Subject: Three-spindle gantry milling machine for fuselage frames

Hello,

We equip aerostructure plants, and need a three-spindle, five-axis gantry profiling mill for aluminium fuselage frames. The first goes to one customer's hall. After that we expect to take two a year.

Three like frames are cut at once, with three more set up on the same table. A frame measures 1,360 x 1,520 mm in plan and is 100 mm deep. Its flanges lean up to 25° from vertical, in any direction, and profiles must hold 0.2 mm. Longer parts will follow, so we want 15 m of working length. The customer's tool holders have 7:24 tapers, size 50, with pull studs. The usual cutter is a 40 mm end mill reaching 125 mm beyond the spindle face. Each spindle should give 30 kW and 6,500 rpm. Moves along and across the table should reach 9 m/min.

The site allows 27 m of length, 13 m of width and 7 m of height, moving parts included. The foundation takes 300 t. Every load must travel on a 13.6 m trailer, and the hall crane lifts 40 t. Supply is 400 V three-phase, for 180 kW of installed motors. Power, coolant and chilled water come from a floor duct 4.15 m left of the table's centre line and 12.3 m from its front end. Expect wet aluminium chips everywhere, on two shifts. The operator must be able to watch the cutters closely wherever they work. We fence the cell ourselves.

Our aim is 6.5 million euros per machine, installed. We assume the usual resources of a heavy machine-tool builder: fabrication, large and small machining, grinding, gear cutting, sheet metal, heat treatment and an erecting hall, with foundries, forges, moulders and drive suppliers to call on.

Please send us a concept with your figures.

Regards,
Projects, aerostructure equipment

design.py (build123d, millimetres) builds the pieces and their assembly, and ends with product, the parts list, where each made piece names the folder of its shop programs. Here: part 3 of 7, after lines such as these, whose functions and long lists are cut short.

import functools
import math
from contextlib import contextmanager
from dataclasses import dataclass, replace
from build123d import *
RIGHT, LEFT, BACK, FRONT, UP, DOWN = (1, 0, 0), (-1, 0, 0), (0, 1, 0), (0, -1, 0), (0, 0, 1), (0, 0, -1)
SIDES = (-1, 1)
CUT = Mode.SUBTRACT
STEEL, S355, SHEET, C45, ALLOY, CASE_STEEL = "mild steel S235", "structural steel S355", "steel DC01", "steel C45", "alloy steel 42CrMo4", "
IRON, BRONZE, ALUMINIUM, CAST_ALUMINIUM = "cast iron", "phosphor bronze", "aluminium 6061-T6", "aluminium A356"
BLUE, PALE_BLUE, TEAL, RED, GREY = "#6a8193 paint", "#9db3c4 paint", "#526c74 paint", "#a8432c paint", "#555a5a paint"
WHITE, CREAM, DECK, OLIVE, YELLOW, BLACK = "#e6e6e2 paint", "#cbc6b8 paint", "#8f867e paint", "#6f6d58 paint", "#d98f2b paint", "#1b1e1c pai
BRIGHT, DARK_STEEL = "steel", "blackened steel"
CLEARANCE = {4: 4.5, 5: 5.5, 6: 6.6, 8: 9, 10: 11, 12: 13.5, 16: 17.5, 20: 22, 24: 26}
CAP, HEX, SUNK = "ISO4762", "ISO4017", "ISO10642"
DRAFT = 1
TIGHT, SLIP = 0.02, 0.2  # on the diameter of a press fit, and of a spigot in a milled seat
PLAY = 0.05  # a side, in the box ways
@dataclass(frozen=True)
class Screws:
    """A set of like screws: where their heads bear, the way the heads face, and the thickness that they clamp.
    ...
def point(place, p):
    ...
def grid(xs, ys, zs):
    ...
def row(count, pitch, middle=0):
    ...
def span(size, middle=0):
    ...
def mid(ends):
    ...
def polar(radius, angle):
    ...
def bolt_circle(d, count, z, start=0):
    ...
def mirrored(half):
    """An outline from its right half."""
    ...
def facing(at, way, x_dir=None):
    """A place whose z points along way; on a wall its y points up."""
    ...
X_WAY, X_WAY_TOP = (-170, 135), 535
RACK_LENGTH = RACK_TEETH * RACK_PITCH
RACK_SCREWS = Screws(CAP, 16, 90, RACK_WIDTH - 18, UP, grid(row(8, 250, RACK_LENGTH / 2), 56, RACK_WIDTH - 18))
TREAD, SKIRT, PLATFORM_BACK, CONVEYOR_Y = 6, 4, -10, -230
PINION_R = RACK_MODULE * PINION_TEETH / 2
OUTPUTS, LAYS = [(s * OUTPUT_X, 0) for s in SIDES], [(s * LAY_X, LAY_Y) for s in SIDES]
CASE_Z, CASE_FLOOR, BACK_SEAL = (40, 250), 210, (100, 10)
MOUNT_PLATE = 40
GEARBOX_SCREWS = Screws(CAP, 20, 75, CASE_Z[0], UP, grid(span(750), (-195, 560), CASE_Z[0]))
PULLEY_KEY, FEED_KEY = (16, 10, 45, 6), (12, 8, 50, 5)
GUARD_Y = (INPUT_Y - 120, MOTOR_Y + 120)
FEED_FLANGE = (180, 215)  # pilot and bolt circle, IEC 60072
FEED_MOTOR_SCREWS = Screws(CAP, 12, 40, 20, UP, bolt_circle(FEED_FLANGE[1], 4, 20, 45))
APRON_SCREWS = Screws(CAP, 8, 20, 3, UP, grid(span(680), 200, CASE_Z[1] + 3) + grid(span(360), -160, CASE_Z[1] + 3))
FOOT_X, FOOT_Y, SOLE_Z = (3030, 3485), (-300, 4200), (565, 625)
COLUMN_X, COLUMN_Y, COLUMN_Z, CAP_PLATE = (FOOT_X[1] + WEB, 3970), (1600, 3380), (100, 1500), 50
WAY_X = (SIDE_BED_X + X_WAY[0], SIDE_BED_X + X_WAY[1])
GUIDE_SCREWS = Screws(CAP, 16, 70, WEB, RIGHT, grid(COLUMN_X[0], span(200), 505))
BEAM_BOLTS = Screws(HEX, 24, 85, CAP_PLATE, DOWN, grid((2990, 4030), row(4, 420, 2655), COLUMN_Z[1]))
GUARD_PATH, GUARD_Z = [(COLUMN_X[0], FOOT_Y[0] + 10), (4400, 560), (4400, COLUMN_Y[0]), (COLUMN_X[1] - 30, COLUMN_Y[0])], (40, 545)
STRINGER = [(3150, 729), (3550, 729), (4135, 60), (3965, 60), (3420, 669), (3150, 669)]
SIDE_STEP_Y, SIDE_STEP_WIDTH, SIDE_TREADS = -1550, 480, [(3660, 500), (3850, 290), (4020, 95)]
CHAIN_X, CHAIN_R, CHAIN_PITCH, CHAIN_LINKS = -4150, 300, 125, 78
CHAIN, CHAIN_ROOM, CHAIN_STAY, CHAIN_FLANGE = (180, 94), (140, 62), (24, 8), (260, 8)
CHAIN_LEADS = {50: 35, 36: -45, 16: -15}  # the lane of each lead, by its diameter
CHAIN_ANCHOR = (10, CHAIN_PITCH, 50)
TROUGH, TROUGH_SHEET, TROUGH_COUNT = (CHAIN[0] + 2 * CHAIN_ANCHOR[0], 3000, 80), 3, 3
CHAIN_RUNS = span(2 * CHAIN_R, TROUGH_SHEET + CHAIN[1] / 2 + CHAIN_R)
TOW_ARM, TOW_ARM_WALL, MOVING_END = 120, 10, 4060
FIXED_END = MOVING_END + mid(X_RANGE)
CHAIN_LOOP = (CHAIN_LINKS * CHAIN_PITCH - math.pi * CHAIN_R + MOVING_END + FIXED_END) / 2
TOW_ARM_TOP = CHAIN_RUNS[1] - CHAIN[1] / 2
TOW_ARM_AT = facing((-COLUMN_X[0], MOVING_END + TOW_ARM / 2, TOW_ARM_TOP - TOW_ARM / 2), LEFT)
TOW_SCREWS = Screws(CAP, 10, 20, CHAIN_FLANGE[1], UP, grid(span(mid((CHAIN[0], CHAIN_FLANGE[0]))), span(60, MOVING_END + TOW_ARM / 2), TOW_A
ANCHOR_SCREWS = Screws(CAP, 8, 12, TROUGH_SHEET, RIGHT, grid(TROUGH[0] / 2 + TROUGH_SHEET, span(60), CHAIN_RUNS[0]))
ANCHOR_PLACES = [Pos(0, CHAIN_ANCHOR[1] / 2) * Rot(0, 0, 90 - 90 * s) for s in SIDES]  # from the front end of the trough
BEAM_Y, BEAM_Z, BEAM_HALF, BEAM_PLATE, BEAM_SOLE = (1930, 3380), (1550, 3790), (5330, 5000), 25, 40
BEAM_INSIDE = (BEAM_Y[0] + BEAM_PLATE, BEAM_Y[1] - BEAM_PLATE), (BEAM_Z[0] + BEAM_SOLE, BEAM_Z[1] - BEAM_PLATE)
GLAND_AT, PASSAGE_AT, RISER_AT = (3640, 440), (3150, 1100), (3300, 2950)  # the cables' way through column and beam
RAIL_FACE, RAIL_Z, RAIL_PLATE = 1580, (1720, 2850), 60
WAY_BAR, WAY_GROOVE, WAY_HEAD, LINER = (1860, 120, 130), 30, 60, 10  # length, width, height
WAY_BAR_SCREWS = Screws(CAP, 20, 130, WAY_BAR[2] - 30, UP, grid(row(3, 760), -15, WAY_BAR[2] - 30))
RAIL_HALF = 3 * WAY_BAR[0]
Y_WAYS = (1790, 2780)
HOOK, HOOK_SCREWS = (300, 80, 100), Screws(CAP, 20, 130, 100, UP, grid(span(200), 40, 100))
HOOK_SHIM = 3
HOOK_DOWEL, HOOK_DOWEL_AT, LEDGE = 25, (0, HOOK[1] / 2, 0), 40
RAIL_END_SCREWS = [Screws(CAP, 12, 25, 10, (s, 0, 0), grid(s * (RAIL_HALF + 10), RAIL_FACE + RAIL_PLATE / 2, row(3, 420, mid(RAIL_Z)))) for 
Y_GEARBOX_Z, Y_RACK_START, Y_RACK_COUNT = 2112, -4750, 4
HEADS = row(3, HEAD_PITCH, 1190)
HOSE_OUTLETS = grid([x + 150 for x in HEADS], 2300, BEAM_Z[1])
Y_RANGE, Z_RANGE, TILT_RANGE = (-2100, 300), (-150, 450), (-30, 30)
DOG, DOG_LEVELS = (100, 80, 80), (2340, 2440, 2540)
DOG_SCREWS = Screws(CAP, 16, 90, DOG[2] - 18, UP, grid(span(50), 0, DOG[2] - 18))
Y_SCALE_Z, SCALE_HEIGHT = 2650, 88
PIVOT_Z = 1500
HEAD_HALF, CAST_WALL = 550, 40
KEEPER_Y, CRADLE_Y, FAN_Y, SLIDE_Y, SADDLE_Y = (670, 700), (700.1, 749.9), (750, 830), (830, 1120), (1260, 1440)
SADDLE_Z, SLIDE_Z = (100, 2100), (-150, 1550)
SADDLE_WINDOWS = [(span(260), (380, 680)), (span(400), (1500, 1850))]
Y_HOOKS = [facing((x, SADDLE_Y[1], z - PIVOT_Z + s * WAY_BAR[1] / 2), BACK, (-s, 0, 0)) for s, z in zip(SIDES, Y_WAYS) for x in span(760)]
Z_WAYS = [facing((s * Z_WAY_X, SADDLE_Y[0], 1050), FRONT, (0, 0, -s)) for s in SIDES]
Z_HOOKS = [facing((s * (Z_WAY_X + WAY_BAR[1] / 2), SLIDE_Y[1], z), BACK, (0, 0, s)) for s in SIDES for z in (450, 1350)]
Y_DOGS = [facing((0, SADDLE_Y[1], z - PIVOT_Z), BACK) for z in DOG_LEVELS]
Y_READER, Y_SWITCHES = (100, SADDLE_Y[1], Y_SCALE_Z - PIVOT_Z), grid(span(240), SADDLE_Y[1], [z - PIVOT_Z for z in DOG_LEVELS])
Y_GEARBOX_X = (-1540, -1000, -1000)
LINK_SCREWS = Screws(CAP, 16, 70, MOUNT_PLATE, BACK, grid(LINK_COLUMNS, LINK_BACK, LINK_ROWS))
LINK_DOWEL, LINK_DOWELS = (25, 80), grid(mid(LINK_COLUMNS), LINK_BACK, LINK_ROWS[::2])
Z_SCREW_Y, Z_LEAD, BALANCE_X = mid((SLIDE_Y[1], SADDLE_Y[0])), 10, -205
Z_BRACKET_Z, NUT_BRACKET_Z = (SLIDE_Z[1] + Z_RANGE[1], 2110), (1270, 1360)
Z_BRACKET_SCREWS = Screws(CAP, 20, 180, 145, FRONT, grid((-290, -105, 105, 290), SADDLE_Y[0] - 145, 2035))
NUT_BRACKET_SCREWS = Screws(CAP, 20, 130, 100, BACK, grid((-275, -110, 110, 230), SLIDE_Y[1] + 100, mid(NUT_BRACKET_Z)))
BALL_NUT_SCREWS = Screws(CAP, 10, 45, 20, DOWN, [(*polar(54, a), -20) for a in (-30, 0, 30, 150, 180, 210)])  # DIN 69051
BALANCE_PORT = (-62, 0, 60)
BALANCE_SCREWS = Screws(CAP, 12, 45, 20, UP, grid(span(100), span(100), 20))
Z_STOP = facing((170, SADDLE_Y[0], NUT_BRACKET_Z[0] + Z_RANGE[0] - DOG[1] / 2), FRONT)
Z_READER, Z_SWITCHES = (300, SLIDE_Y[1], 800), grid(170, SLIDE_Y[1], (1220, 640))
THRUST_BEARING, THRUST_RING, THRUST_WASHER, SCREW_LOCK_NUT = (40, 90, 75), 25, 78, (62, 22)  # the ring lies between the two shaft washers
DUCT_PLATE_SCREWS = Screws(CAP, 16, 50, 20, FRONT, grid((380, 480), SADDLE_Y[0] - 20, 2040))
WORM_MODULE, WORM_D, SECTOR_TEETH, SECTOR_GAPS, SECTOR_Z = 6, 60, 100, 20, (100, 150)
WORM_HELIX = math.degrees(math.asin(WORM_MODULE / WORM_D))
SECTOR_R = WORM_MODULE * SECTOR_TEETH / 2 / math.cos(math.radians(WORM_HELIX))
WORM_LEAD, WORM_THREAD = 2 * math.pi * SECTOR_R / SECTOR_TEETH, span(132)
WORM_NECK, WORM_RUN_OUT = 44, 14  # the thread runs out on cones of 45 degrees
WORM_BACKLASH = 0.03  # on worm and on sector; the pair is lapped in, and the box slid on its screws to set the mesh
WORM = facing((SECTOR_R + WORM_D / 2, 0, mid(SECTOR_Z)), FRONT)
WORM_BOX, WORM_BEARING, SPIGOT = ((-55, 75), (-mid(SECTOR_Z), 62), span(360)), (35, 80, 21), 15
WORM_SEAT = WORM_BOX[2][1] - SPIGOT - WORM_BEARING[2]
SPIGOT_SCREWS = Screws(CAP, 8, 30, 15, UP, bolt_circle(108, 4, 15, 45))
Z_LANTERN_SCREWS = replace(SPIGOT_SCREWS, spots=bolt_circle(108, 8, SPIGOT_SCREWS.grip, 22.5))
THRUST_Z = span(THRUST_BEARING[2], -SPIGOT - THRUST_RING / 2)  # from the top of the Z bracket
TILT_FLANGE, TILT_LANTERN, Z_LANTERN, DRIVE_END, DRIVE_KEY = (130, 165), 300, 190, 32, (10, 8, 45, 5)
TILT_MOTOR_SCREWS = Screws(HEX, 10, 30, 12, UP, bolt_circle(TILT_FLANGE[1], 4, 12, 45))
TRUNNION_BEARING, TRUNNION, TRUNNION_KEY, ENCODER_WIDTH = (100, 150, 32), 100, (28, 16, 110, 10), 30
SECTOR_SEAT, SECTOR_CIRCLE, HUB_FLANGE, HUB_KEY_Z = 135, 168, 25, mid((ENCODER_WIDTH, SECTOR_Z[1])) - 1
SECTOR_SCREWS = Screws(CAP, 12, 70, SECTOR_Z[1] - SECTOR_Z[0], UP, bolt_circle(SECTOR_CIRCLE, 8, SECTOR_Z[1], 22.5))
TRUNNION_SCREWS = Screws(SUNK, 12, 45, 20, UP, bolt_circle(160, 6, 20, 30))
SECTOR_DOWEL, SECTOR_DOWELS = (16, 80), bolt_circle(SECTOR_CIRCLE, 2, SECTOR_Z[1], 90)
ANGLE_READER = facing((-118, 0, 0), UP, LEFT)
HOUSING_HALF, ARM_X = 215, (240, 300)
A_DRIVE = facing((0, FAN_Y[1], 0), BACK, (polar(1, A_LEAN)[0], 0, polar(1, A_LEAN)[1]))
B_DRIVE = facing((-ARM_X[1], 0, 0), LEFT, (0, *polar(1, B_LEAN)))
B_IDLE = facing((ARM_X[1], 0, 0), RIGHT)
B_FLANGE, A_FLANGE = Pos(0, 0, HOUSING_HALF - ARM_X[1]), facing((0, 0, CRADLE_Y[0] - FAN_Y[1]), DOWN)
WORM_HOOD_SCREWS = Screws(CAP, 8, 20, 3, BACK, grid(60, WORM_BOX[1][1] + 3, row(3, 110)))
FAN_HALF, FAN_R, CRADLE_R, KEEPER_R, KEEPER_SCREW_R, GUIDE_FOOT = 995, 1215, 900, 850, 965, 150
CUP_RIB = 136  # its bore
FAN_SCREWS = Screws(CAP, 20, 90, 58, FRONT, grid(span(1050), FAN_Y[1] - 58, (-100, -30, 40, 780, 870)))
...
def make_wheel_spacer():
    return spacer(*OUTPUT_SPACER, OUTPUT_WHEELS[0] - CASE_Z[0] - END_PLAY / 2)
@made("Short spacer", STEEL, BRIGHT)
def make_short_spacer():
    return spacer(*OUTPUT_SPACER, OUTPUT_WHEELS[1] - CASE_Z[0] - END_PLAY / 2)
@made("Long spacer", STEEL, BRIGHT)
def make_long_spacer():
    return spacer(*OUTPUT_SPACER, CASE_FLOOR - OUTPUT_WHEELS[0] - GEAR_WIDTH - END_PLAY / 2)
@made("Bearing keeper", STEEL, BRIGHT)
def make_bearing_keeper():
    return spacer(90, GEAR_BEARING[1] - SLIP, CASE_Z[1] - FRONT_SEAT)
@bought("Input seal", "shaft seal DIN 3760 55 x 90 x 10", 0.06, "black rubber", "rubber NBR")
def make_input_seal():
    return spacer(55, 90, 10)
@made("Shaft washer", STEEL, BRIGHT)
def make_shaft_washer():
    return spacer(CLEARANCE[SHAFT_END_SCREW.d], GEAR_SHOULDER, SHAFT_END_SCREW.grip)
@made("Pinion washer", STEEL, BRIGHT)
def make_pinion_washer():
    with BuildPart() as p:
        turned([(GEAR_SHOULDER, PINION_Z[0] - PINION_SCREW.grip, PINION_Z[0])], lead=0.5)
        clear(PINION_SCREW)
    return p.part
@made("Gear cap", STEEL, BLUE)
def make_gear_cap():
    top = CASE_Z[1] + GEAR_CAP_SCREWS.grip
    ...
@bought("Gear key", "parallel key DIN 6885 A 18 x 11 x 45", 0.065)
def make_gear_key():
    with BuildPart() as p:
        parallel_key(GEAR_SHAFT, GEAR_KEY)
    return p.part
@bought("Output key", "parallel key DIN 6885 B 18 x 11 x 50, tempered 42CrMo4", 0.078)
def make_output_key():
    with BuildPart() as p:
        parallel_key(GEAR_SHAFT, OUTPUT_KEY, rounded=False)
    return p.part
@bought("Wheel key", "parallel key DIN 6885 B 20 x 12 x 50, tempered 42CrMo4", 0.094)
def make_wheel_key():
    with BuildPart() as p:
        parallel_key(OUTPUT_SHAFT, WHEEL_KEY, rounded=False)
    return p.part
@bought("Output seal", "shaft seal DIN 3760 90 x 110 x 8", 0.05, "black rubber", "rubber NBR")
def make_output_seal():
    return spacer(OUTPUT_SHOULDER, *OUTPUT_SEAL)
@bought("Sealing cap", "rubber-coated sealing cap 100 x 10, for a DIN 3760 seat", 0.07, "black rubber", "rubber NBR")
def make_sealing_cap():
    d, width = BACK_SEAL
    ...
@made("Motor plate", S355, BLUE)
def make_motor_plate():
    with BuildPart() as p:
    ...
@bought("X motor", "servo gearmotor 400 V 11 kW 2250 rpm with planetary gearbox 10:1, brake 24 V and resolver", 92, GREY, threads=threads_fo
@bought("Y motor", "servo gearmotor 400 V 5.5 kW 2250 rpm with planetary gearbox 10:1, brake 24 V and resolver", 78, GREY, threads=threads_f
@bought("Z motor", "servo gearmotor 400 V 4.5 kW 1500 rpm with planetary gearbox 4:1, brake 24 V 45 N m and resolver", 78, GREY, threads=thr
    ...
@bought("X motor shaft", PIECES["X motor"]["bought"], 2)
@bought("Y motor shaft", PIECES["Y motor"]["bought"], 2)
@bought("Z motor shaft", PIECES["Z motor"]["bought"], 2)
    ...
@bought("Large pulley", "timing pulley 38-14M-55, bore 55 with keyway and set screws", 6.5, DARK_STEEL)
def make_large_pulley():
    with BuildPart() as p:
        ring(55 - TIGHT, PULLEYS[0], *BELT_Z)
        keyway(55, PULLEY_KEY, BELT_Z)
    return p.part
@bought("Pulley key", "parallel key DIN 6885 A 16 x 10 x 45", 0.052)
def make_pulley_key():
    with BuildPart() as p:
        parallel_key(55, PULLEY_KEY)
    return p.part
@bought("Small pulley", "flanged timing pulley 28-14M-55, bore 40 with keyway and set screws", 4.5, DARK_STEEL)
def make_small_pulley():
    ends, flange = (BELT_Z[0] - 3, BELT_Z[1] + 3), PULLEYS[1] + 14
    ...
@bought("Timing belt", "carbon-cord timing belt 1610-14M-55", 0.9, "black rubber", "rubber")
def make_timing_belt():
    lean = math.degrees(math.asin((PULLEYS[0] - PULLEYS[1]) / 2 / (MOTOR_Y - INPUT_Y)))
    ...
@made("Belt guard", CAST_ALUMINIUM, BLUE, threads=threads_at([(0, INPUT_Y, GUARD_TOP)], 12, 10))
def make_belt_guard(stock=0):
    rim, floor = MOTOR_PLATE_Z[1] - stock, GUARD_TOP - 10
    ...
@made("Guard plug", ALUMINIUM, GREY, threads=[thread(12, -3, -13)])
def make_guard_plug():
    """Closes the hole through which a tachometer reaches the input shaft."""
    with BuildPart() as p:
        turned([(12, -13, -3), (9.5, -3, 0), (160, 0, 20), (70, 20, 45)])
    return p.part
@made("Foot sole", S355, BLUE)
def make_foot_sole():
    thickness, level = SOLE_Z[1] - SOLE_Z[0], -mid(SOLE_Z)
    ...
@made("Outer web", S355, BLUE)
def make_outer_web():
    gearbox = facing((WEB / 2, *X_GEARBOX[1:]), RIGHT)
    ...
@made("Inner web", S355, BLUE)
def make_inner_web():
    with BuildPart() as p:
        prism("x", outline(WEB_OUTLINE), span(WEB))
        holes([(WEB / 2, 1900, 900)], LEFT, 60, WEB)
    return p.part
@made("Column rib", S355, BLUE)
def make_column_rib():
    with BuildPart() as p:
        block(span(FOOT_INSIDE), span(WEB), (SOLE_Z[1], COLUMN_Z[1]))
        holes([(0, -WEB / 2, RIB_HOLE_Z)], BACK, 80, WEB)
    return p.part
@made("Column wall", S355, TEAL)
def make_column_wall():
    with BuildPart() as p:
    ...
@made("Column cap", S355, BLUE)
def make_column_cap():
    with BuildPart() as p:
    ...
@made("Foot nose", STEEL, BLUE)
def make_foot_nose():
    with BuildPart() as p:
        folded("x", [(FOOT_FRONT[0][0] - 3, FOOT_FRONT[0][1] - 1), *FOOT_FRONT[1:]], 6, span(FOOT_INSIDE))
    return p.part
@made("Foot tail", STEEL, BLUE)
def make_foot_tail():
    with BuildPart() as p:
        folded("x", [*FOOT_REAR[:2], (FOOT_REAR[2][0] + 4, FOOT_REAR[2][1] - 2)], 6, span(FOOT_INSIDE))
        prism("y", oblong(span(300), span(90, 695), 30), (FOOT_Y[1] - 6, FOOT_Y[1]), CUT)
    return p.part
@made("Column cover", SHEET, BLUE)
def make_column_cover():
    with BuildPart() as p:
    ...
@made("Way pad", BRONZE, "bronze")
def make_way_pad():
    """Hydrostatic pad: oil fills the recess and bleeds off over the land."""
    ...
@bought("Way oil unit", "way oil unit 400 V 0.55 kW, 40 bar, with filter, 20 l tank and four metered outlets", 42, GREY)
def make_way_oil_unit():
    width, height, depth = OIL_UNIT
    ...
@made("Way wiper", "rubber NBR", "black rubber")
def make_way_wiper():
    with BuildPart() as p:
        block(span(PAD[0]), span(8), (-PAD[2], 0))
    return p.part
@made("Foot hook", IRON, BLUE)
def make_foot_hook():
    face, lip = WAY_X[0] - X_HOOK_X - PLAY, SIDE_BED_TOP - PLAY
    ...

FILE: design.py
@made("Side guide", BRONZE, "bronze")
def make_side_guide():
    with BuildPart() as p:
        block((WAY_X[1] + PLAY, FOOT_X[1]), span(300), (475, X_WAY_TOP))
        tap(GUIDE_SCREWS)
    return p.part


@made("Plough guard", STEEL, PALE_BLUE)
def make_plough_guard():
    with BuildPart() as p:
        folded("z", [(GUARD_PATH[0][0] + 3, GUARD_PATH[0][1]), *GUARD_PATH[1:]], 4, GUARD_Z)
    return p.part


@made("Plough lid", STEEL, TEAL)
def make_plough_lid():
    with BuildPart() as p:
        prism("z", outline([*GUARD_PATH[:3], (COLUMN_X[0], COLUMN_Y[0])]), (GUARD_Z[1], GUARD_Z[1] + TREAD))
    return p.part


@made("Step bearer", STEEL, TEAL)
def make_step_bearer():
    with BuildPart() as p:
        box_tube(60, 60, 4, FOOT_Y[0] - SIDE_STEP_Y - 8)
    return p.part


@made("Step stringer", STEEL, TEAL)
def make_step_stringer():
    with BuildPart() as p:
        prism("y", outline(STRINGER), (0, 8))
    return p.part


@made("Rear stringer", STEEL, TEAL)
def make_rear_stringer():
    with BuildPart() as p:
        prism("y", outline(STRINGER), (0, 8))
        block((STRINGER[0][0], 3470), (0, 8), (600, 729), CUT)
    return p.part


@made("Side tread", STEEL, DECK)
def make_side_tread():
    with BuildPart() as p:
        block(span(160), (8, SIDE_STEP_WIDTH), (-TREAD, 0))
    return p.part


@made("Step deck", STEEL, DECK)
def make_step_deck():
    with BuildPart() as p:
        block((STRINGER[0][0], STRINGER[1][0]), (SIDE_STEP_Y, FOOT_Y[0]), (0, TREAD))
        for x in row(3, 60, 3325):
            prism("z", oblong(span(20, x), (SIDE_STEP_Y + 100, FOOT_Y[0] - 100), 10), (0, TREAD), CUT)
    return p.part


@bought("Limit switch", "proximity limit switch 24 V on an M12 stud", 0.15, "#d98f2b plastic", "brass", threads=STUD)
def make_limit_switch():
    with BuildPart() as p:
        turned([(12, -15, 0), (30, 0, 55)])
    return p.part


@bought("Reading head", "reading head 5 V for a scale, on an M12 stud", 0.25, BLACK, "aluminium", threads=STUD)
def make_reading_head():
    with BuildPart() as p:
        rod((0, 0, 0), DOWN, 12, 15)
        prism("z", oblong((-36, 18), span(50), 4), (0, 50))
    return p.part


# ---------------------------------------------------------------- Energy chain

def chain_link(k):
    """The middle of a link, counted from the fixed end; y runs along the chain."""
    beyond = FIXED_END + (k + 0.5) * CHAIN_PITCH - CHAIN_LOOP
    bent = min(max(beyond, 0), math.pi * CHAIN_R)
    return Pos(0, CHAIN_LOOP, mid(CHAIN_RUNS)) * Rot(math.degrees(bent / CHAIN_R), 0, 0) * Pos(0, beyond - bent, -CHAIN_R)


@bought("Energy chain", f"steel energy chain {CHAIN[0]} x {CHAIN[1]}, R{CHAIN_R}, {CHAIN_LINKS} links of {CHAIN_PITCH}, self-supporting over 10 m, with end links and lead clamps", 150, "zinc steel")
def make_energy_chain():
    """Its first link is pinned to the anchors, and it rolls out of the trough as the gantry goes."""
    low, high = CHAIN_RUNS
    edge = lambda out: [(FIXED_END, low - out), (CHAIN_LOOP + CHAIN_R + out, low - out, CHAIN_R + out), (CHAIN_LOOP + CHAIN_R + out, high + out, CHAIN_R + out), (MOVING_END, high + out)]
    with BuildPart() as p:
        for s in SIDES:
            prism("x", outline(edge(CHAIN[1] / 2) + edge(-CHAIN[1] / 2)[::-1]), (s * CHAIN_ROOM[0] / 2, s * CHAIN[0] / 2))
            block((s * CHAIN[0] / 2, s * CHAIN_FLANGE[0] / 2), (MOVING_END, MOVING_END + TOW_ARM), (TOW_ARM_TOP, TOW_ARM_TOP + CHAIN_FLANGE[1]))
        clear(TOW_SCREWS)
        with Locations(*[chain_link(k) * Pos(0, 0, z) for k in range(2, CHAIN_LINKS - 1, 2) for z in span(CHAIN_ROOM[1] + CHAIN_STAY[1])]):
            Box(CHAIN_ROOM[0], *CHAIN_STAY)
        for end, z in zip((FIXED_END, MOVING_END), CHAIN_RUNS):  # the clamps
            block(span(CHAIN_ROOM[0]), (end, end + CHAIN_STAY[0]), span(CHAIN_ROOM[1] + 2 * CHAIN_STAY[1], z))
            for d, lane in CHAIN_LEADS.items():
                holes([(lane, end, z)], BACK, d, CHAIN_STAY[0])
    return p.part


@bought("Chain anchor", "fixed-end bracket of the steel energy chain, with link pins", 0.5, "zinc steel", threads=threads_for(ANCHOR_SCREWS))
def make_chain_anchor():
    with BuildPart() as p:
        block((CHAIN[0] / 2, TROUGH[0] / 2), span(CHAIN_ANCHOR[1]), span(CHAIN_ANCHOR[2], CHAIN_RUNS[0]))
        tap(ANCHOR_SCREWS, through=CHAIN_ANCHOR[0])
    return p.part

@made("Chain trough", STEEL, GREY)
def make_chain_trough():
    """Anchored to the floor; the first length holds the chain's anchors."""
    half, length, height = TROUGH[0] / 2, *TROUGH[1:]
    with BuildPart() as p:
        folded("y", mirrored([(half, height), (half, TROUGH_SHEET)]), TROUGH_SHEET, (0, length))
        holes(grid(0, row(4, 850, length / 2), TROUGH_SHEET), DOWN, CLEARANCE[8], TROUGH_SHEET)
        for place in ANCHOR_PLACES:
            clear(ANCHOR_SCREWS.at(place))
    return p.part


@made("Tow arm", S355, BLUE)
def make_tow_arm():
    with BuildPart() as p:
        box_tube(TOW_ARM, TOW_ARM, TOW_ARM_WALL, CHAIN_FLANGE[0] / 2 - CHAIN_X - COLUMN_X[0])
        tap(TOW_SCREWS.at(TOW_ARM_AT.inverse() * Pos(CHAIN_X, 0)), through=TOW_ARM_WALL)
    return p.part


# ---------------------------------------------------------------- Beam and crossrail

@made("Beam sole", S355, BLUE)
def make_beam_sole():
    with BuildPart() as p:
        block(span(2 * BEAM_HALF[0]), BEAM_Y, (BEAM_Z[0], BEAM_Z[0] + BEAM_SOLE))
        tap(replace(BEAM_BOLTS, spots=mirrored(BEAM_BOLTS.spots)), through=BEAM_SOLE)
        tap(STAY_SCREWS[0])
        holes(mirrored([(*RISER_AT, BEAM_Z[0])]), UP, 300, BEAM_SOLE)
    return p.part


@made("Beam wall", S355, BLUE)
def make_beam_wall():
    with BuildPart() as p:
        prism("y", outline(mirrored(list(zip(BEAM_HALF, BEAM_INSIDE[1])))), (0, BEAM_PLATE))
    return p.part


@made("Beam top", S355, BLUE)
def make_beam_top():
    with BuildPart() as p:
        block(span(2 * BEAM_HALF[1]), BEAM_Y, (BEAM_INSIDE[1][1], BEAM_Z[1]))
        holes([(-RISER_AT[0], RISER_AT[1], BEAM_Z[1])], DOWN, 300, BEAM_PLATE)
        holes(HOSE_OUTLETS, DOWN, 60, BEAM_PLATE)
    return p.part


@made("Beam rib", S355, BLUE)
def make_beam_rib():
    """Four windows leave crossed diagonals."""
    y, z = map(mid, BEAM_INSIDE)
    with BuildPart() as p:
        block(span(16), *BEAM_INSIDE)
        for s in SIDES:
            prism("x", outline([(y + s * 150, z), (y + s * 540, z - 600), (y + s * 540, z + 600)], 50), span(16), CUT)
            prism("x", outline([(y, z + s * 230), (y - 440, z + s * 920), (y + 440, z + s * 920)], 50), span(16), CUT)
    return p.part


@made("Beam end", S355, BLUE)
def make_beam_end():
    with BuildPart() as p:
        block(span(BEAM_PLATE), BEAM_INSIDE[0], span(2190))
    return p.part


@made("Crossrail rib", S355, BLUE)
def make_crossrail_rib():
    with BuildPart() as p:
        block(span(2 * RAIL_HALF), (RAIL_FACE + RAIL_PLATE, BEAM_Y[0]), span(BEAM_PLATE))
    return p.part


@made("Crossrail web", S355, BLUE)
def make_crossrail_web():
    with BuildPart() as p:
        block(span(16), (RAIL_FACE + RAIL_PLATE, BEAM_Y[0]), (Y_WAYS[0] + BEAM_PLATE / 2, Y_WAYS[1] - BEAM_PLATE / 2))
    return p.part


Y_WAY_PLACES = [facing((x, RAIL_FACE, z), FRONT, (s, 0, 0)) for s, z in zip(SIDES, Y_WAYS) for x in row(6, WAY_BAR[0])]
Y_RACK_PLACES = [facing((Y_RACK_START + k * RACK_LENGTH, RAIL_FACE, Y_GEARBOX_Z + PINION_R), FRONT) for k in range(Y_RACK_COUNT)]
Y_STOP_PLACES = [facing((x + end + s * DOG[0], RAIL_FACE, z), FRONT) for x, z in zip(HEADS, DOG_LEVELS) for s, end in zip(SIDES, Y_RANGE)]


@made("Crossrail face", S355, BLUE)
def make_crossrail_face():
    with BuildPart() as p:
        block(span(2 * RAIL_HALF), (RAIL_FACE, RAIL_FACE + RAIL_PLATE), RAIL_Z)
        for screws, places in ((WAY_BAR_SCREWS, Y_WAY_PLACES), (RACK_SCREWS, Y_RACK_PLACES), (DOG_SCREWS, Y_STOP_PLACES)):
            for place in places:
                tap(screws.at(place))
        for screws in RAIL_END_SCREWS:
            tap(screws)
    return p.part


@made("Way bar", C45, BRIGHT)
def make_way_bar():
    length, width, height = WAY_BAR
    with BuildPart() as p:
        block(span(length), span(width), (0, height))
        pocket((0, width / 2, height - WAY_HEAD - 18), BACK, (length + 100, 36), WAY_GROOVE)
        clear(WAY_BAR_SCREWS, sunk=height - WAY_BAR_SCREWS.grip)
    return p.part


@made("Way ledge", S355, BLUE)
def make_way_ledge():
    """The upper way lies on it with the weight of the heads."""
    with BuildPart() as p:
        block(span(WAY_BAR[0] - 10), (-WAY_BAR[1] / 2 - LEDGE, -WAY_BAR[1] / 2), (0, LEDGE))
    return p.part


def way_hook():
    """Stands beside a way, guides on its flank and reaches into its groove."""
    length, width, height = HOOK
    reach = WAY_GROOVE - 3
    block(span(length), (-reach, width), (HOOK_SHIM, height))
    pocket((0, -reach, LINER + WAY_HEAD + PLAY - 50), FRONT, (length + 100, 100), reach + PLAY)
    clear(replace(HOOK_SCREWS, grip=height - HOOK_SHIM))


@made("Way hook", IRON, BLUE)
def make_way_hook():
    with BuildPart() as p:
        way_hook()
    return p.part


@made("Carrying hook", IRON, BLUE)
def make_carrying_hook():
    with BuildPart() as p:
        way_hook()
        holes([(*HOOK_DOWEL_AT[:2], HOOK_SHIM)], UP, HOOK_DOWEL, HOOK[2] - HOOK_SHIM, reamed=True)
    return p.part


@made("Hook shim", STEEL, BRIGHT)
def make_hook_shim():
    """Sets the play under the hook's lip: the fitter measures way, liner and hook, and has the shim ground to suit, within 0.2 of this size."""
    with BuildPart() as p:
        block(span(HOOK[0]), (1, HOOK[1]), (0, HOOK_SHIM))
        holes([(x, y, 0) for x, y, _ in HOOK_SCREWS.spots], UP, CLEARANCE[HOOK_SCREWS.d], HOOK_SHIM)
        holes([HOOK_DOWEL_AT], UP, HOOK_DOWEL + 2, HOOK_SHIM)
    return p.part


@bought("Hook dowel", "hardened oversize dowel pin 25 x 120 with extractor thread", 0.45)
def make_hook_dowel():
    with BuildPart() as p:
        turned([(HOOK_DOWEL + 2 * TIGHT, -36, 84)], lead=2)
    return p.part


@made("Way liner", "phenolic laminate", "#6a4a2a plastic")
def make_way_liner():
    with BuildPart() as p:
        block(span(HOOK[0]), (5 - WAY_BAR[1], -5), (0, LINER))
        for x in row(3, 90):  # oil grooves
            pocket((x, -WAY_BAR[1] / 2, LINER), UP, (10, 80), 2, 5)
    return p.part


@made("Stop dog", STEEL, DARK_STEEL)
def make_stop_dog():
    with BuildPart() as p:
        block(span(DOG[0]), span(DOG[1]), (0, DOG[2]))
        clear(DOG_SCREWS, sunk=DOG[2] - DOG_SCREWS.grip)
    return p.part


@bought("Y scale", "linear scale 7 m", 6, WHITE, "aluminium")
def make_y_scale():
    with BuildPart() as p:
        block(span(7000), span(30), (0, SCALE_HEIGHT))
    return p.part


# ---------------------------------------------------------------- Saddle and Z drive

def saddle_core():
    """The room inside the saddle, round two ribs."""
    inside = (SADDLE_Y[0] + CAST_WALL, SADDLE_Y[1] - CAST_WALL)
    with BuildPart() as p:
        prism("y", oblong(span(2 * (HEAD_HALF - CAST_WALL)), (SADDLE_Z[0] + CAST_WALL, SADDLE_Z[1] - CAST_WALL), 30), inside)
        for x in span(470):
            prism("y", oblong(span(24, x), (400, 1800), 11), inside, CUT)
        fillet(p.edges().filter_by(Axis.Y, reverse=True), 8)
    return p.part


def saddle_windows(stock=0, prints=0):
    """They also carry the core; prints is how far it stands out of them."""
    with BuildPart(mode=Mode.PRIVATE) as p:
        for window in SADDLE_WINDOWS:
            prism("y", oblong(*window, 60), (SADDLE_Y[1] + stock, SADDLE_Y[0] - stock - prints), draft=DRAFT)
            if prints:
                prism("y", oblong(*window, 60), (SADDLE_Y[1] + stock, SADDLE_Y[1] + stock + prints), draft=3 * DRAFT)
    return list(p.solids())


@made("Saddle", IRON, BLUE)
def make_saddle(stock=0, cored=True):
    faces = (SADDLE_Y[1] + stock, SADDLE_Y[0] - stock)
    with BuildPart() as p:
        prism("y", oblong(span(2 * HEAD_HALF), SADDLE_Z, 20), faces, draft=DRAFT)
        if cored:
            add([saddle_core(), *saddle_windows(stock)], mode=CUT)
        for screws, places in ((HOOK_SCREWS, Y_HOOKS), (DOG_SCREWS, [*Y_DOGS, Z_STOP]), (WAY_BAR_SCREWS, Z_WAYS)):
            for place in places:
                tap(screws.at(place), through=CAST_WALL)
        for screws in (LINK_SCREWS, COVER_FLANGE_SCREWS, Z_BRACKET_SCREWS, DUCT_PLATE_SCREWS):
            tap(screws, through=CAST_WALL)
        holes([Y_READER, *Y_SWITCHES], FRONT, 12, CAST_WALL, tapped=True)
        holes([point(place, HOOK_DOWEL_AT) for place in Y_HOOKS[2:]], FRONT, HOOK_DOWEL, CAST_WALL, reamed=True)
        holes([(x, SADDLE_Y[1], z) for x, _, z in LINK_DOWELS], FRONT, LINK_DOWEL[0], CAST_WALL, reamed=True)
    return p.part


def y_gearbox_place(x):
    return facing((x, SADDLE_Y[1], Y_GEARBOX_Z - PIVOT_Z), FRONT)


def drive_link(x):
    gearbox = y_gearbox_place(x)
    level = Y_GEARBOX_Z - PIVOT_Z
    with BuildPart() as p:
        block((x - 410, -330), (SADDLE_Y[1], SADDLE_Y[1] + MOUNT_PLATE), (level - 230, level + 600))
        holes([point(gearbox, (*c, 0)) for c in OUTPUTS], BACK, 150, MOUNT_PLATE)
        tap(GEARBOX_SCREWS.at(gearbox), through=MOUNT_PLATE)
        clear(LINK_SCREWS)
        holes(LINK_DOWELS, FRONT, LINK_DOWEL[0], MOUNT_PLATE, reamed=True)
    return p.part


@bought("Link dowel", "hardened oversize dowel pin {} x {} with extractor thread".format(*LINK_DOWEL), 0.3)
def make_link_dowel():
    return dowel(*LINK_DOWEL)


@made("Long drive link", S355, GREY)
def make_long_drive_link():
    return drive_link(Y_GEARBOX_X[0])


@made("Drive link", S355, BLUE)
def make_drive_link():
    return drive_link(Y_GEARBOX_X[1])


@made("Apron", SHEET, BLUE)
def make_apron():
    with BuildPart() as p:
        folded("y", [(-415, SADDLE_Y[1] - COVER_FRONT - COVER_STEP), (-415, CASE_Z[1]), (400, CASE_Z[1])], 3, (-550, 885))
        prism("z", oblong(span(250), (GUARD_Y[0] - 5, 1200), 110), (CASE_Z[1], CASE_Z[1] + 3), CUT)
        holes([(x, y, CASE_Z[1]) for x, y in (*OUTPUTS, *LAYS)], UP, 168, 3)
        for x in span(550):
            prism("z", oblong(span(120, x), span(130, -310), 6), (CASE_Z[1], CASE_Z[1] + 3), CUT)
        clear(APRON_SCREWS)
    return p.part


@made("Z bracket", S355, BLUE)
def make_z_bracket():
    top = Pos(0, Z_SCREW_Y, Z_BRACKET_Z[1])
    with BuildPart() as p:
        block(span(630), (SADDLE_Y[0] - Z_BRACKET_SCREWS.grip, SADDLE_Y[0]), Z_BRACKET_Z)
        bores([(0, Z_SCREW_Y, Z_BRACKET_Z[1])], DOWN, THRUST_BEARING[1] - TIGHT, SPIGOT + THRUST_RING)
        bores([(0, Z_SCREW_Y, Z_BRACKET_Z[0])], UP, THRUST_WASHER + 2, Z_BRACKET_Z[1] - Z_BRACKET_Z[0] - SPIGOT - THRUST_RING + 1)
        holes([(BALANCE_X, Z_SCREW_Y, Z_BRACKET_Z[1])], DOWN, 40, Z_BRACKET_Z[1] - Z_BRACKET_Z[0])
        tap(Z_LANTERN_SCREWS.at(top))
        tap(BALANCE_SCREWS.at(top * Pos(BALANCE_X, 0)))
        clear(Z_BRACKET_SCREWS)
    return p.part


@made("Nut bracket", S355, BLUE)
def make_nut_bracket():
    height = 125
    with BuildPart() as p:
        block((-310, 265), (SLIDE_Y[1], SLIDE_Y[1] + height), NUT_BRACKET_Z)
        bores([(0, Z_SCREW_Y, NUT_BRACKET_Z[0])], UP, 90, NUT_BRACKET_Z[1] - NUT_BRACKET_Z[0])
        tap(BALL_NUT_SCREWS.at(Pos(0, Z_SCREW_Y, NUT_BRACKET_Z[0])))
        holes([(BALANCE_X, Z_SCREW_Y, NUT_BRACKET_Z[1])], DOWN, 24, 46, tapped=True, blind=True)
        clear(NUT_BRACKET_SCREWS, sunk=height - NUT_BRACKET_SCREWS.grip)
    return p.part


@bought("Thrust bearing outer", "needle roller and double-direction axial cylindrical roller bearing ZARN 4090, 40 x 90 x 75, axial rating 117 kN dynamic, 315 kN static", 0.85)
def make_thrust_bearing_outer():
    with BuildPart() as p:
        ring(THRUST_BEARING[0] + 16.1, THRUST_BEARING[1], *span(THRUST_RING, mid(THRUST_Z)))
    return p.part

@bought("Thrust bearing inner", PIECES["Thrust bearing outer"]["bought"], 1.2)
def make_thrust_bearing_inner():
    """Inner ring and both shaft washers, with their rollers; the lock nut preloads them."""
    waist = span(THRUST_RING + 0.1, mid(THRUST_Z))
    with BuildPart() as p:
        turned([(THRUST_WASHER, THRUST_Z[0], waist[0]), (THRUST_BEARING[0] + 16, *waist), (THRUST_WASHER, waist[1], THRUST_Z[1])], [(THRUST_BEARING[0], *THRUST_Z)])
    return p.part


SCREW_THREAD = (THRUST_Z[1], THRUST_Z[1] + SCREW_LOCK_NUT[1] + 3)


@bought("Ball screw", "ground ball screw 63 x 10 with preloaded flange nut DIN 69051", 26, threads=[thread(40, *SCREW_THREAD, pitch=1.5)])
def make_ball_screw():
    shoulder = THRUST_Z[0]
    with BuildPart() as p:
        turned([(63, -1060, shoulder - 20), (56, shoulder - 20, shoulder), (THRUST_BEARING[0] + TIGHT, *THRUST_Z), (40, *SCREW_THREAD), (DRIVE_END, SCREW_THREAD[1], 95)])
        parallel_key(DRIVE_END, DRIVE_KEY, 70)
    return p.part


@bought("Ball nut", PIECES["Ball screw"]["bought"], 4)
def make_ball_nut():
    with BuildPart() as p:
        turned([(125, -20, 0), (89.97, 0, 130)], [(63.1, -20, 130)])
        for s in SIDES:
            block(span(130), (s * 47.5, s * 70), (-20, 0), CUT)
        clear(BALL_NUT_SCREWS)
    return p.part


def lock_nut(thread_d, d, width):
    with BuildPart() as p:
        ring(thread_d, d, 0, width)
        with PolarLocations(d / 2, 4):
            Box(d / 14, d / 12, 2 * width, mode=CUT)
    return p.part


@bought("Screw lock nut", "precision lock nut ZM40, M40 x 1.5 with locking pins", 0.3, DARK_STEEL, threads=[thread(40, 0, SCREW_LOCK_NUT[1], False, 1.5)])
def make_screw_lock_nut():
    return lock_nut(40, *SCREW_LOCK_NUT)


@bought("Lock nut", "precision lock nut M100 x 2 with locking pins", 0.55, DARK_STEEL, threads=[thread(TRUNNION, 0, 18, False, 2)])
def make_lock_nut():
    return lock_nut(TRUNNION, 124, 18)


def lantern(length, flange_d, pilot, bearing_d, bore_d, screws):
    """Carries a motor; its spigot clamps the outer ring of a bearing."""
    seat = [(pilot, length - 6, length)] if pilot > 130 else []
    turned([(bearing_d - SLIP, -SPIGOT, 0), (150, 0, length - 20), (flange_d, length - 20, length)],
           [(bore_d, -SPIGOT, screws.grip), (130, screws.grip, length - 6 * len(seat)), *seat])
    holes([(x, y, 0) for x, y, _ in screws.spots], UP, CLEARANCE[screws.d], screws.grip)


@made("Z lantern", S355, BLUE)
def make_z_lantern():
    with BuildPart() as p:
        lantern(Z_LANTERN, 245, FEED_FLANGE[0], THRUST_BEARING[1], THRUST_WASHER + 2, Z_LANTERN_SCREWS)
        holes(bolt_circle(FEED_FLANGE[1], 4, Z_LANTERN, 45), DOWN, CLEARANCE[FEED_MOTOR_SCREWS.d], FEED_MOTOR_SCREWS.grip)
    return p.part


def coupling(other_d, other_key):
    with BuildPart() as p:
        turned([(82, -55, -12), (70, -12, 12), (82, 12, 55)], [(DRIVE_END - TIGHT, -55, 0), (other_d - TIGHT, 0, 55)])
        keyway(DRIVE_END, DRIVE_KEY, (-55, 0))
        keyway(other_d, other_key, (0, 55))
    return p.part


@bought("Z coupling", "disc coupling 300 N m, bores 32 and 40 with keyways", 3)
def make_z_coupling():
    return coupling(40, FEED_KEY)


@bought("Balance cylinder", "hydraulic cylinder 80/36 x 640, 160 bar, head flange", 22, BLUE)
def make_balance_cylinder():
    """Oil enters under the piston and pulls the slide up; the top end breathes."""
    with BuildPart() as p:
        turned([(96, 0, 760)], [(36.1, 0, 50), (80, 50, 730), (16, 730, 760)])
        prism("z", oblong(span(130), span(130), 10), (0, 20))
        rod((0, 0, 0), UP, 36.1, 20, CUT)
        rod(BALANCE_PORT, RIGHT, 30, 20)
        rod(BALANCE_PORT, RIGHT, 14, 30, CUT)
        clear(BALANCE_SCREWS)
    return p.part


BALANCE_ROD_END = NUT_BRACKET_Z[1] - Z_BRACKET_Z[1]


@bought("Balance rod", PIECES["Balance cylinder"]["bought"], 9, "chrome", threads=[thread(24, BALANCE_ROD_END, BALANCE_ROD_END - 40)])
def make_balance_rod():
    piston = 70 - Z_RANGE[0]
    with BuildPart() as p:
        turned([(24, BALANCE_ROD_END - 40, BALANCE_ROD_END), (36, BALANCE_ROD_END, piston), (79.9, piston, piston + 40)])
    return p.part


@bought("Z scale", "linear scale 720 long", 1.2, WHITE, "aluminium")
def make_z_scale():
    with BuildPart() as p:
        block(span(30), span(720), (0, SCALE_HEIGHT))
    return p.part


@made("Z slide", IRON, BLUE)
def make_z_slide(stock=0):
    rim, floor, room = SLIDE_Y[0] - stock, SLIDE_Y[1] - CAST_WALL, span(1014)
    with BuildPart() as p:
        prism("y", oblong(span(2 * HEAD_HALF), SLIDE_Z, 12), (SLIDE_Y[1] + stock, rim), draft=DRAFT)
        for z in ((SLIDE_Z[0] - 100, 1190), (1215, SLIDE_Z[1] - 35)):
            cast_pockets("y", oblong(room, z, 30), rim, floor, blend=fillet, size=6)
        for screws in (FAN_SCREWS, SLIDE_COVER_SCREWS, *[HOOK_SCREWS.at(place) for place in Z_HOOKS]):
            tap(screws)
        tap(NUT_BRACKET_SCREWS, through=CAST_WALL)
        holes([Z_READER, *Z_SWITCHES], FRONT, 12, 20, tapped=True, blind=True)
        holes([(230, SLIDE_Y[1], 1000)], FRONT, 40, CAST_WALL)
    return p.part


# ---------------------------------------------------------------- Tilt drives

bought_bearing("Trunnion bearing", "taper roller bearing 32020", TRUNNION_BEARING, 1.9)
bought_bearing("Worm bearing", "angular contact ball bearing 7307", WORM_BEARING, 0.48)


def worm_box_screws(wall):
    """They come through the wall that carries the box."""
    return Screws(CAP, 16, wall + 10, wall - 18, FRONT, grid((-30, 50), WORM_BOX[1][0] - wall + 18, span(260))).at(WORM)


@made("Worm box", IRON, GREY)
def make_worm_box():
    with BuildPart() as p:
        block(*WORM_BOX)
        pocket((-16, WORM_BOX[1][1], 0), BACK, (116, 276), 99.5, 16)
        for s in SIDES:
            bores([(0, 0, s * WORM_BOX[2][1])], (0, 0, -s), WORM_BEARING[1] - TIGHT, 48)
            tap(SPIGOT_SCREWS.at(facing((0, 0, s * WORM_BOX[2][1]), (0, 0, s))))
        tap(worm_box_screws(60).at(WORM.inverse()))
        tap(WORM_HOOD_SCREWS)
    return p.part


@made("Worm", ALLOY, BRIGHT)
def make_worm():
    seat, end = WORM_BEARING[0] + TIGHT, WORM_SEAT + WORM_BEARING[2]
    top, pitch_r = WORM_BOX[2][1] + TILT_LANTERN - 62, WORM_D / 2
    crest, full = WORM_D + 2 * WORM_MODULE, (WORM_THREAD[0] + WORM_RUN_OUT, WORM_THREAD[1] - WORM_RUN_OUT)
    half = lambda r: (WORM_LEAD / 2 + WORM_BACKLASH) / 2 + (r - pitch_r) * math.tan(math.radians(20))
    groove = [(r, z) for z, r in mirrored([(half(r), r) for r in (pitch_r - 1.25 * WORM_MODULE, pitch_r + 1.1 * WORM_MODULE)])]
    with BuildPart() as p:
        turned([(seat, -end, -WORM_SEAT), (WORM_NECK, -WORM_SEAT, WORM_THREAD[0]), (WORM_NECK, WORM_THREAD[0], full[0], crest), (crest, *full),
                (crest, full[1], WORM_THREAD[1], WORM_NECK), (WORM_NECK, WORM_THREAD[1], WORM_SEAT), (seat, WORM_SEAT, end), (DRIVE_END, end, top)])
        one_turn = sweep(Plane.XZ * outline(groove), Edge.make_helix(WORM_LEAD, WORM_LEAD, pitch_r), is_frenet=True, mode=Mode.PRIVATE)
        for z in row(9, WORM_LEAD, -WORM_LEAD / 2):
            with Locations((0, 0, z)):
                add(one_turn, mode=CUT)
        keyseat(DRIVE_END, DRIVE_KEY, top - 27)
    return p.part


@made("Worm sector", BRONZE, "bronze")
def make_worm_sector():
    tip, half = SECTOR_R + WORM_MODULE, SECTOR_GAPS * 180 / SECTOR_TEETH
    with BuildPart() as p:
        with BuildSketch(Plane.XY.offset(SECTOR_Z[0])):
            with BuildLine():
                rim = ThreePointArc(polar(tip, -half), (tip, 0), polar(tip, half))
                hub = ThreePointArc(*[polar(104, a) for a in (110, 180, -110)])
                for s, corner, heel in ((1, rim @ 1, hub @ 0), (-1, rim @ 0, hub @ 1)):
                    Polyline(corner, polar(tip - 30, s * half), heel)
            make_face()
        extrude(amount=SECTOR_Z[1] - SECTOR_Z[0])
        bores([(0, 0, SECTOR_Z[1])], DOWN, SECTOR_SEAT, SECTOR_Z[1] - SECTOR_Z[0])
        clear(SECTOR_SCREWS)
        holes(SECTOR_DOWELS, DOWN, SECTOR_DOWEL[0], SECTOR_SCREWS.grip, reamed=True)
        cut_teeth(WORM_MODULE, SECTOR_TEETH, span(52, mid(SECTOR_Z)), WORM_BACKLASH, SECTOR_GAPS, WORM_HELIX)
    return p.part


@made("Worm cap", STEEL, GREY)
def make_worm_cap():
    with BuildPart() as p:
        turned([(WORM_BEARING[1] - SLIP, -SPIGOT, 0), (122, 0, SPIGOT_SCREWS.grip)])
        bores([(0, 0, -SPIGOT)], UP, 66, 5)
        clear(SPIGOT_SCREWS)
    return p.part


@made("Tilt lantern", S355, GREY)
def make_tilt_lantern():
    with BuildPart() as p:
        lantern(TILT_LANTERN, 195, TILT_FLANGE[0], WORM_BEARING[1], 66, SPIGOT_SCREWS)
        tap(TILT_MOTOR_SCREWS.at(Pos(0, 0, TILT_LANTERN)), through=20)
    return p.part


@bought("Tilt coupling", "disc coupling 300 N m, bores 32 with keyways", 3.2)
def make_tilt_coupling():
    return coupling(DRIVE_END, DRIVE_KEY)

@bought("Tilt motor", "servo gearmotor 400 V 2 kW 1500 rpm with planetary gearbox 10:1, brake 24 V and resolver", 52, "#8493a0 paint")
def make_tilt_motor():
    with BuildPart() as p:
        turned([(TILT_FLANGE[0] - 0.04, -4, 0), (195, 0, TILT_MOTOR_SCREWS.grip), (135, TILT_MOTOR_SCREWS.grip, 70), (205, 70, 340), (232, 340, 600), (50, 600, 700)], lead=1.5)
        rod((0, 0, -4), UP, DRIVE_END + 0.1, 74, CUT)
        clear(TILT_MOTOR_SCREWS)
    return p.part


@bought("Tilt motor shaft", PIECES["Tilt motor"]["bought"], 0.9)
def make_tilt_motor_shaft():
    with BuildPart() as p:
        turned([(DRIVE_END, -58, 70)])
        parallel_key(DRIVE_END, DRIVE_KEY, -32)
    return p.part


@bought("Worm key", "parallel key DIN 6885 A 10 x 8 x 45", 0.027)
def make_worm_key():
    with BuildPart() as p:
        parallel_key(DRIVE_END, DRIVE_KEY)
    return p.part


@bought("Trunnion key", "parallel key DIN 6885 A 28 x 16 x 110", 0.365)
def make_trunnion_key():
    with BuildPart() as p:
        parallel_key(TRUNNION, TRUNNION_KEY)
    return p.part


def nut_thread(nut_z):
    return [thread(TRUNNION, nut_z + 3, nut_z + 22, pitch=2)]


def trunnion(root, nut_z):
    """A hollow journal on its root steps, threaded for the lock nut."""
    steps = [*root, (TRUNNION + TIGHT, root[-1][2], nut_z - 1), (TRUNNION - 3, nut_z - 1, nut_z + 3), (TRUNNION, nut_z + 3, nut_z + 22)]
    turned(steps, [(56, root[0][1], nut_z + 22)])


B_ROOT = [(TRUNNION - 0.05, B_FLANGE.position.Z - 10, B_FLANGE.position.Z), (200, B_FLANGE.position.Z, B_FLANGE.position.Z + TRUNNION_SCREWS.grip)]


@made("Drive trunnion", ALLOY, BRIGHT, threads=nut_thread(SECTOR_Z[1]))
def make_drive_trunnion():
    with BuildPart() as p:
        trunnion(B_ROOT, SECTOR_Z[1])
        keyseat(TRUNNION, TRUNNION_KEY, HUB_KEY_Z)
        clear(TRUNNION_SCREWS.at(B_FLANGE))
    return p.part


@made("Idle trunnion", ALLOY, BRIGHT, threads=nut_thread(0))
def make_idle_trunnion():
    with BuildPart() as p:
        trunnion(B_ROOT, 0)
        clear(TRUNNION_SCREWS.at(B_FLANGE))
    return p.part


@made("Cradle trunnion", ALLOY, BRIGHT, threads=nut_thread(SECTOR_Z[1]))
def make_cradle_trunnion():
    face = A_FLANGE.position.Z
    with BuildPart() as p:
        trunnion([(200, face - TRUNNION_SCREWS.grip, face), (119.94, face, FAN_Y[0] - FAN_Y[1])], SECTOR_Z[1])
        keyseat(TRUNNION, TRUNNION_KEY, HUB_KEY_Z)
        clear(TRUNNION_SCREWS.at(A_FLANGE))
    return p.part


@made("Sector hub", ALLOY, BRIGHT)
def make_sector_hub():
    ends, flange = (ENCODER_WIDTH, SECTOR_Z[1]), SECTOR_Z[0] - HUB_FLANGE
    with BuildPart() as p:
        turned([(150, ends[0], flange), (200, flange, SECTOR_Z[0]), (SECTOR_SEAT - 0.06, *SECTOR_Z)], [(TRUNNION, *ends)])
        keyway(TRUNNION, TRUNNION_KEY, ends)
        tap(SECTOR_SCREWS, through=HUB_FLANGE)
        holes([(x, y, SECTOR_Z[0]) for x, y, _ in SECTOR_DOWELS], DOWN, SECTOR_DOWEL[0], HUB_FLANGE, reamed=True)
    return p.part


@bought("Sector dowel", "hardened oversize dowel pin {} x {} with extractor thread".format(*SECTOR_DOWEL), 0.12)
def make_sector_dowel():
    return dowel(*SECTOR_DOWEL)


@bought("Encoder ring", "angle encoder drum, bore 100, 160 across", 2.4)
def make_encoder_ring():
    with BuildPart() as p:
        turned([(122, 0, 5), (160, 5, ENCODER_WIDTH)], [(TRUNNION + 0.1, 0, ENCODER_WIDTH)])
    return p.part


@bought("Trunnion seal", "shaft seal DIN 3760 100 x 130 x 12", 0.1, "black rubber", "rubber NBR")
def make_trunnion_seal():
    return spacer(TRUNNION, 130, 12)


# ---------------------------------------------------------------- Fan plate, cradle and yoke

def fan_sketch(inner_r=0):
    with BuildSketch() as s:
        with Locations((0, SLIDE_Z[0])):
            Circle(FAN_R)
        add(oblong(span(2 * FAN_HALF), (GUIDE_FOOT if inner_r else SLIDE_Z[0], FAN_R)), mode=Mode.INTERSECT)
        if inner_r:
            Circle(inner_r, mode=CUT)
    return s.sketch


@made("Fan plate", S355, OLIVE)
def make_fan_plate():
    thickness = FAN_Y[1] - FAN_Y[0]
    with BuildPart() as p:
        prism("y", fan_sketch(), FAN_Y)
        for y, way in zip(FAN_Y, (BACK, FRONT)):  # the cups sit back to back, on a rib
            bores([(0, y, 0)], way, TRUNNION_BEARING[1] - TIGHT, TRUNNION_BEARING[2])
        bores([(0, FAN_Y[0], 0)], BACK, CUP_RIB, thickness)
        clear(FAN_SCREWS, sunk=thickness - FAN_SCREWS.grip)
        clear(worm_box_screws(thickness).at(A_DRIVE), sunk=18)
        tap(KEEPER_SCREWS)
        tap(PAN_SCREWS)
        tooling_holes(grid(span(560), FAN_Y[0], (-60, 700)), BACK, thickness)
        holes([point(A_DRIVE * ANGLE_READER, (0, 0, 0))], FRONT, 12, 20, tapped=True, blind=True)
        holes(A_STOPS, BACK, 16, 24, tapped=True, blind=True)
    return p.part


A_STOPS = grid(span(1700), FAN_Y[0], 41)  # met one degree past the travel
PIECES["Fan plate"]["threads"] = threads_for(Screws(CAP, 16, 23, 0, FRONT, A_STOPS))


@made("Stop pin", C45, DARK_STEEL, threads=POST_THREAD)
def make_stop_pin():
    return screwed_post([(36, 0, 45)])


@made("Stop post", ALLOY, DARK_STEEL, threads=[thread(B_STOP_THREAD[0], -5, -B_STOP_THREAD[1])])
def make_stop_post():
    d, length = B_STOP_THREAD
    with BuildPart() as p:
        turned([(d, -length, -5), (d - 4.5, -5, 0), (B_STOP[0], 0, B_STOP[1])])
    return p.part


@made("Arc guide", S355, BLUE)
def make_arc_guide():
    with BuildPart() as p:
        prism("y", fan_sketch(CRADLE_R + 5), (KEEPER_Y[1], FAN_Y[0]))
        holes([(x, KEEPER_Y[1], z) for x, _, z in KEEPER_SCREWS.spots], BACK, CLEARANCE[KEEPER_SCREWS.d], FAN_Y[0] - KEEPER_Y[1])
    return p.part


@made("Arc keeper", BRONZE, "#85744f bronze")
def make_arc_keeper():
    with BuildPart() as p:
        prism("y", fan_sketch(KEEPER_R), KEEPER_Y)
        clear(replace(KEEPER_SCREWS, grip=13), sunk=17)
        tooling_holes([(x, KEEPER_Y[0], z) for x, z in (polar(KEEPER_SCREW_R, a) for a in row(6, 24, 90))], BACK, KEEPER_Y[1] - KEEPER_Y[0])
    return p.part


@made("Cradle plate", S355, "#4f5348 paint")
def make_cradle_plate():
    with BuildSketch() as sector:
        with BuildLine():
            rim = ThreePointArc(polar(CRADLE_R, 35), (0, CRADLE_R), polar(CRADLE_R, 145))
            Polyline(rim @ 1, polar(CRADLE_R - 120, 145), (-330, -120), (330, -120), polar(CRADLE_R - 120, 35), rim @ 0)
        make_face()
    with BuildPart() as p:
        prism("y", sector.sketch, CRADLE_Y)
        bores([(0, CRADLE_Y[0], 0)], BACK, 120, CRADLE_Y[1] - CRADLE_Y[0])
        tap(TRUNNION_SCREWS.at(A_DRIVE * A_FLANGE))
        tooling_holes(grid(span(2 * mid(ARM_X)), CRADLE_Y[0], (70, 590)), BACK, CRADLE_Y[1] - CRADLE_Y[0])
        for x in span(2 * mid(ARM_X)):
            clear(ARM_SCREWS.at(Pos(x, 0)), sunk=22)
    return p.part


def yoke_arm(side):
    prism("x", outline(ARM_OUTLINE), [side * x for x in ARM_X])
    bores([(side * ARM_X[1], 0, 0)], (-side, 0, 0), TRUNNION_BEARING[1] - TIGHT, TRUNNION_BEARING[2])
    bores([(side * ARM_X[1], 0, 0)], (-side, 0, 0), 130, ARM_X[1] - ARM_X[0])
    tap(ARM_SCREWS.at(Pos(side * mid(ARM_X), 0)))
    tooling_holes([(side * ARM_X[1], y, z) for y, z in ((-90, 130), (170, -90), (60, 280), (560, 590))], (-side, 0, 0), ARM_X[1] - ARM_X[0])


@made("Left yoke arm", S355, BLUE)
def make_left_yoke_arm():
    with BuildPart() as p:
        yoke_arm(-1)
        clear(worm_box_screws(ARM_X[1] - ARM_X[0]).at(B_DRIVE), sunk=18)
        holes([point(B_DRIVE * ANGLE_READER, (0, 0, 0))], RIGHT, 12, 20, tapped=True, blind=True)
        tap(BUTTON_SCREWS)
        pocket((-ARM_X[0], 0, mid(B_RECESS_Z)), RIGHT, (2 * (B_STOP_END[0] + B_RECESS_R), B_RECESS_Z[1] - B_RECESS_Z[0]), B_RECESS_DEPTH, B_RECESS_R)
    return p.part


@made("Right yoke arm", S355, BLUE, threads=threads_at([POST_AT], 16, 24))
def make_right_yoke_arm():
    with BuildPart() as p:
        yoke_arm(1)
        tap(ARM_HOOD_SCREWS.at(B_IDLE))
        holes([CRADLE_BOX_AT], LEFT, 12, 20, tapped=True, blind=True)
        holes([POST_AT], DOWN, 16, 24, tapped=True, blind=True)
    return p.part
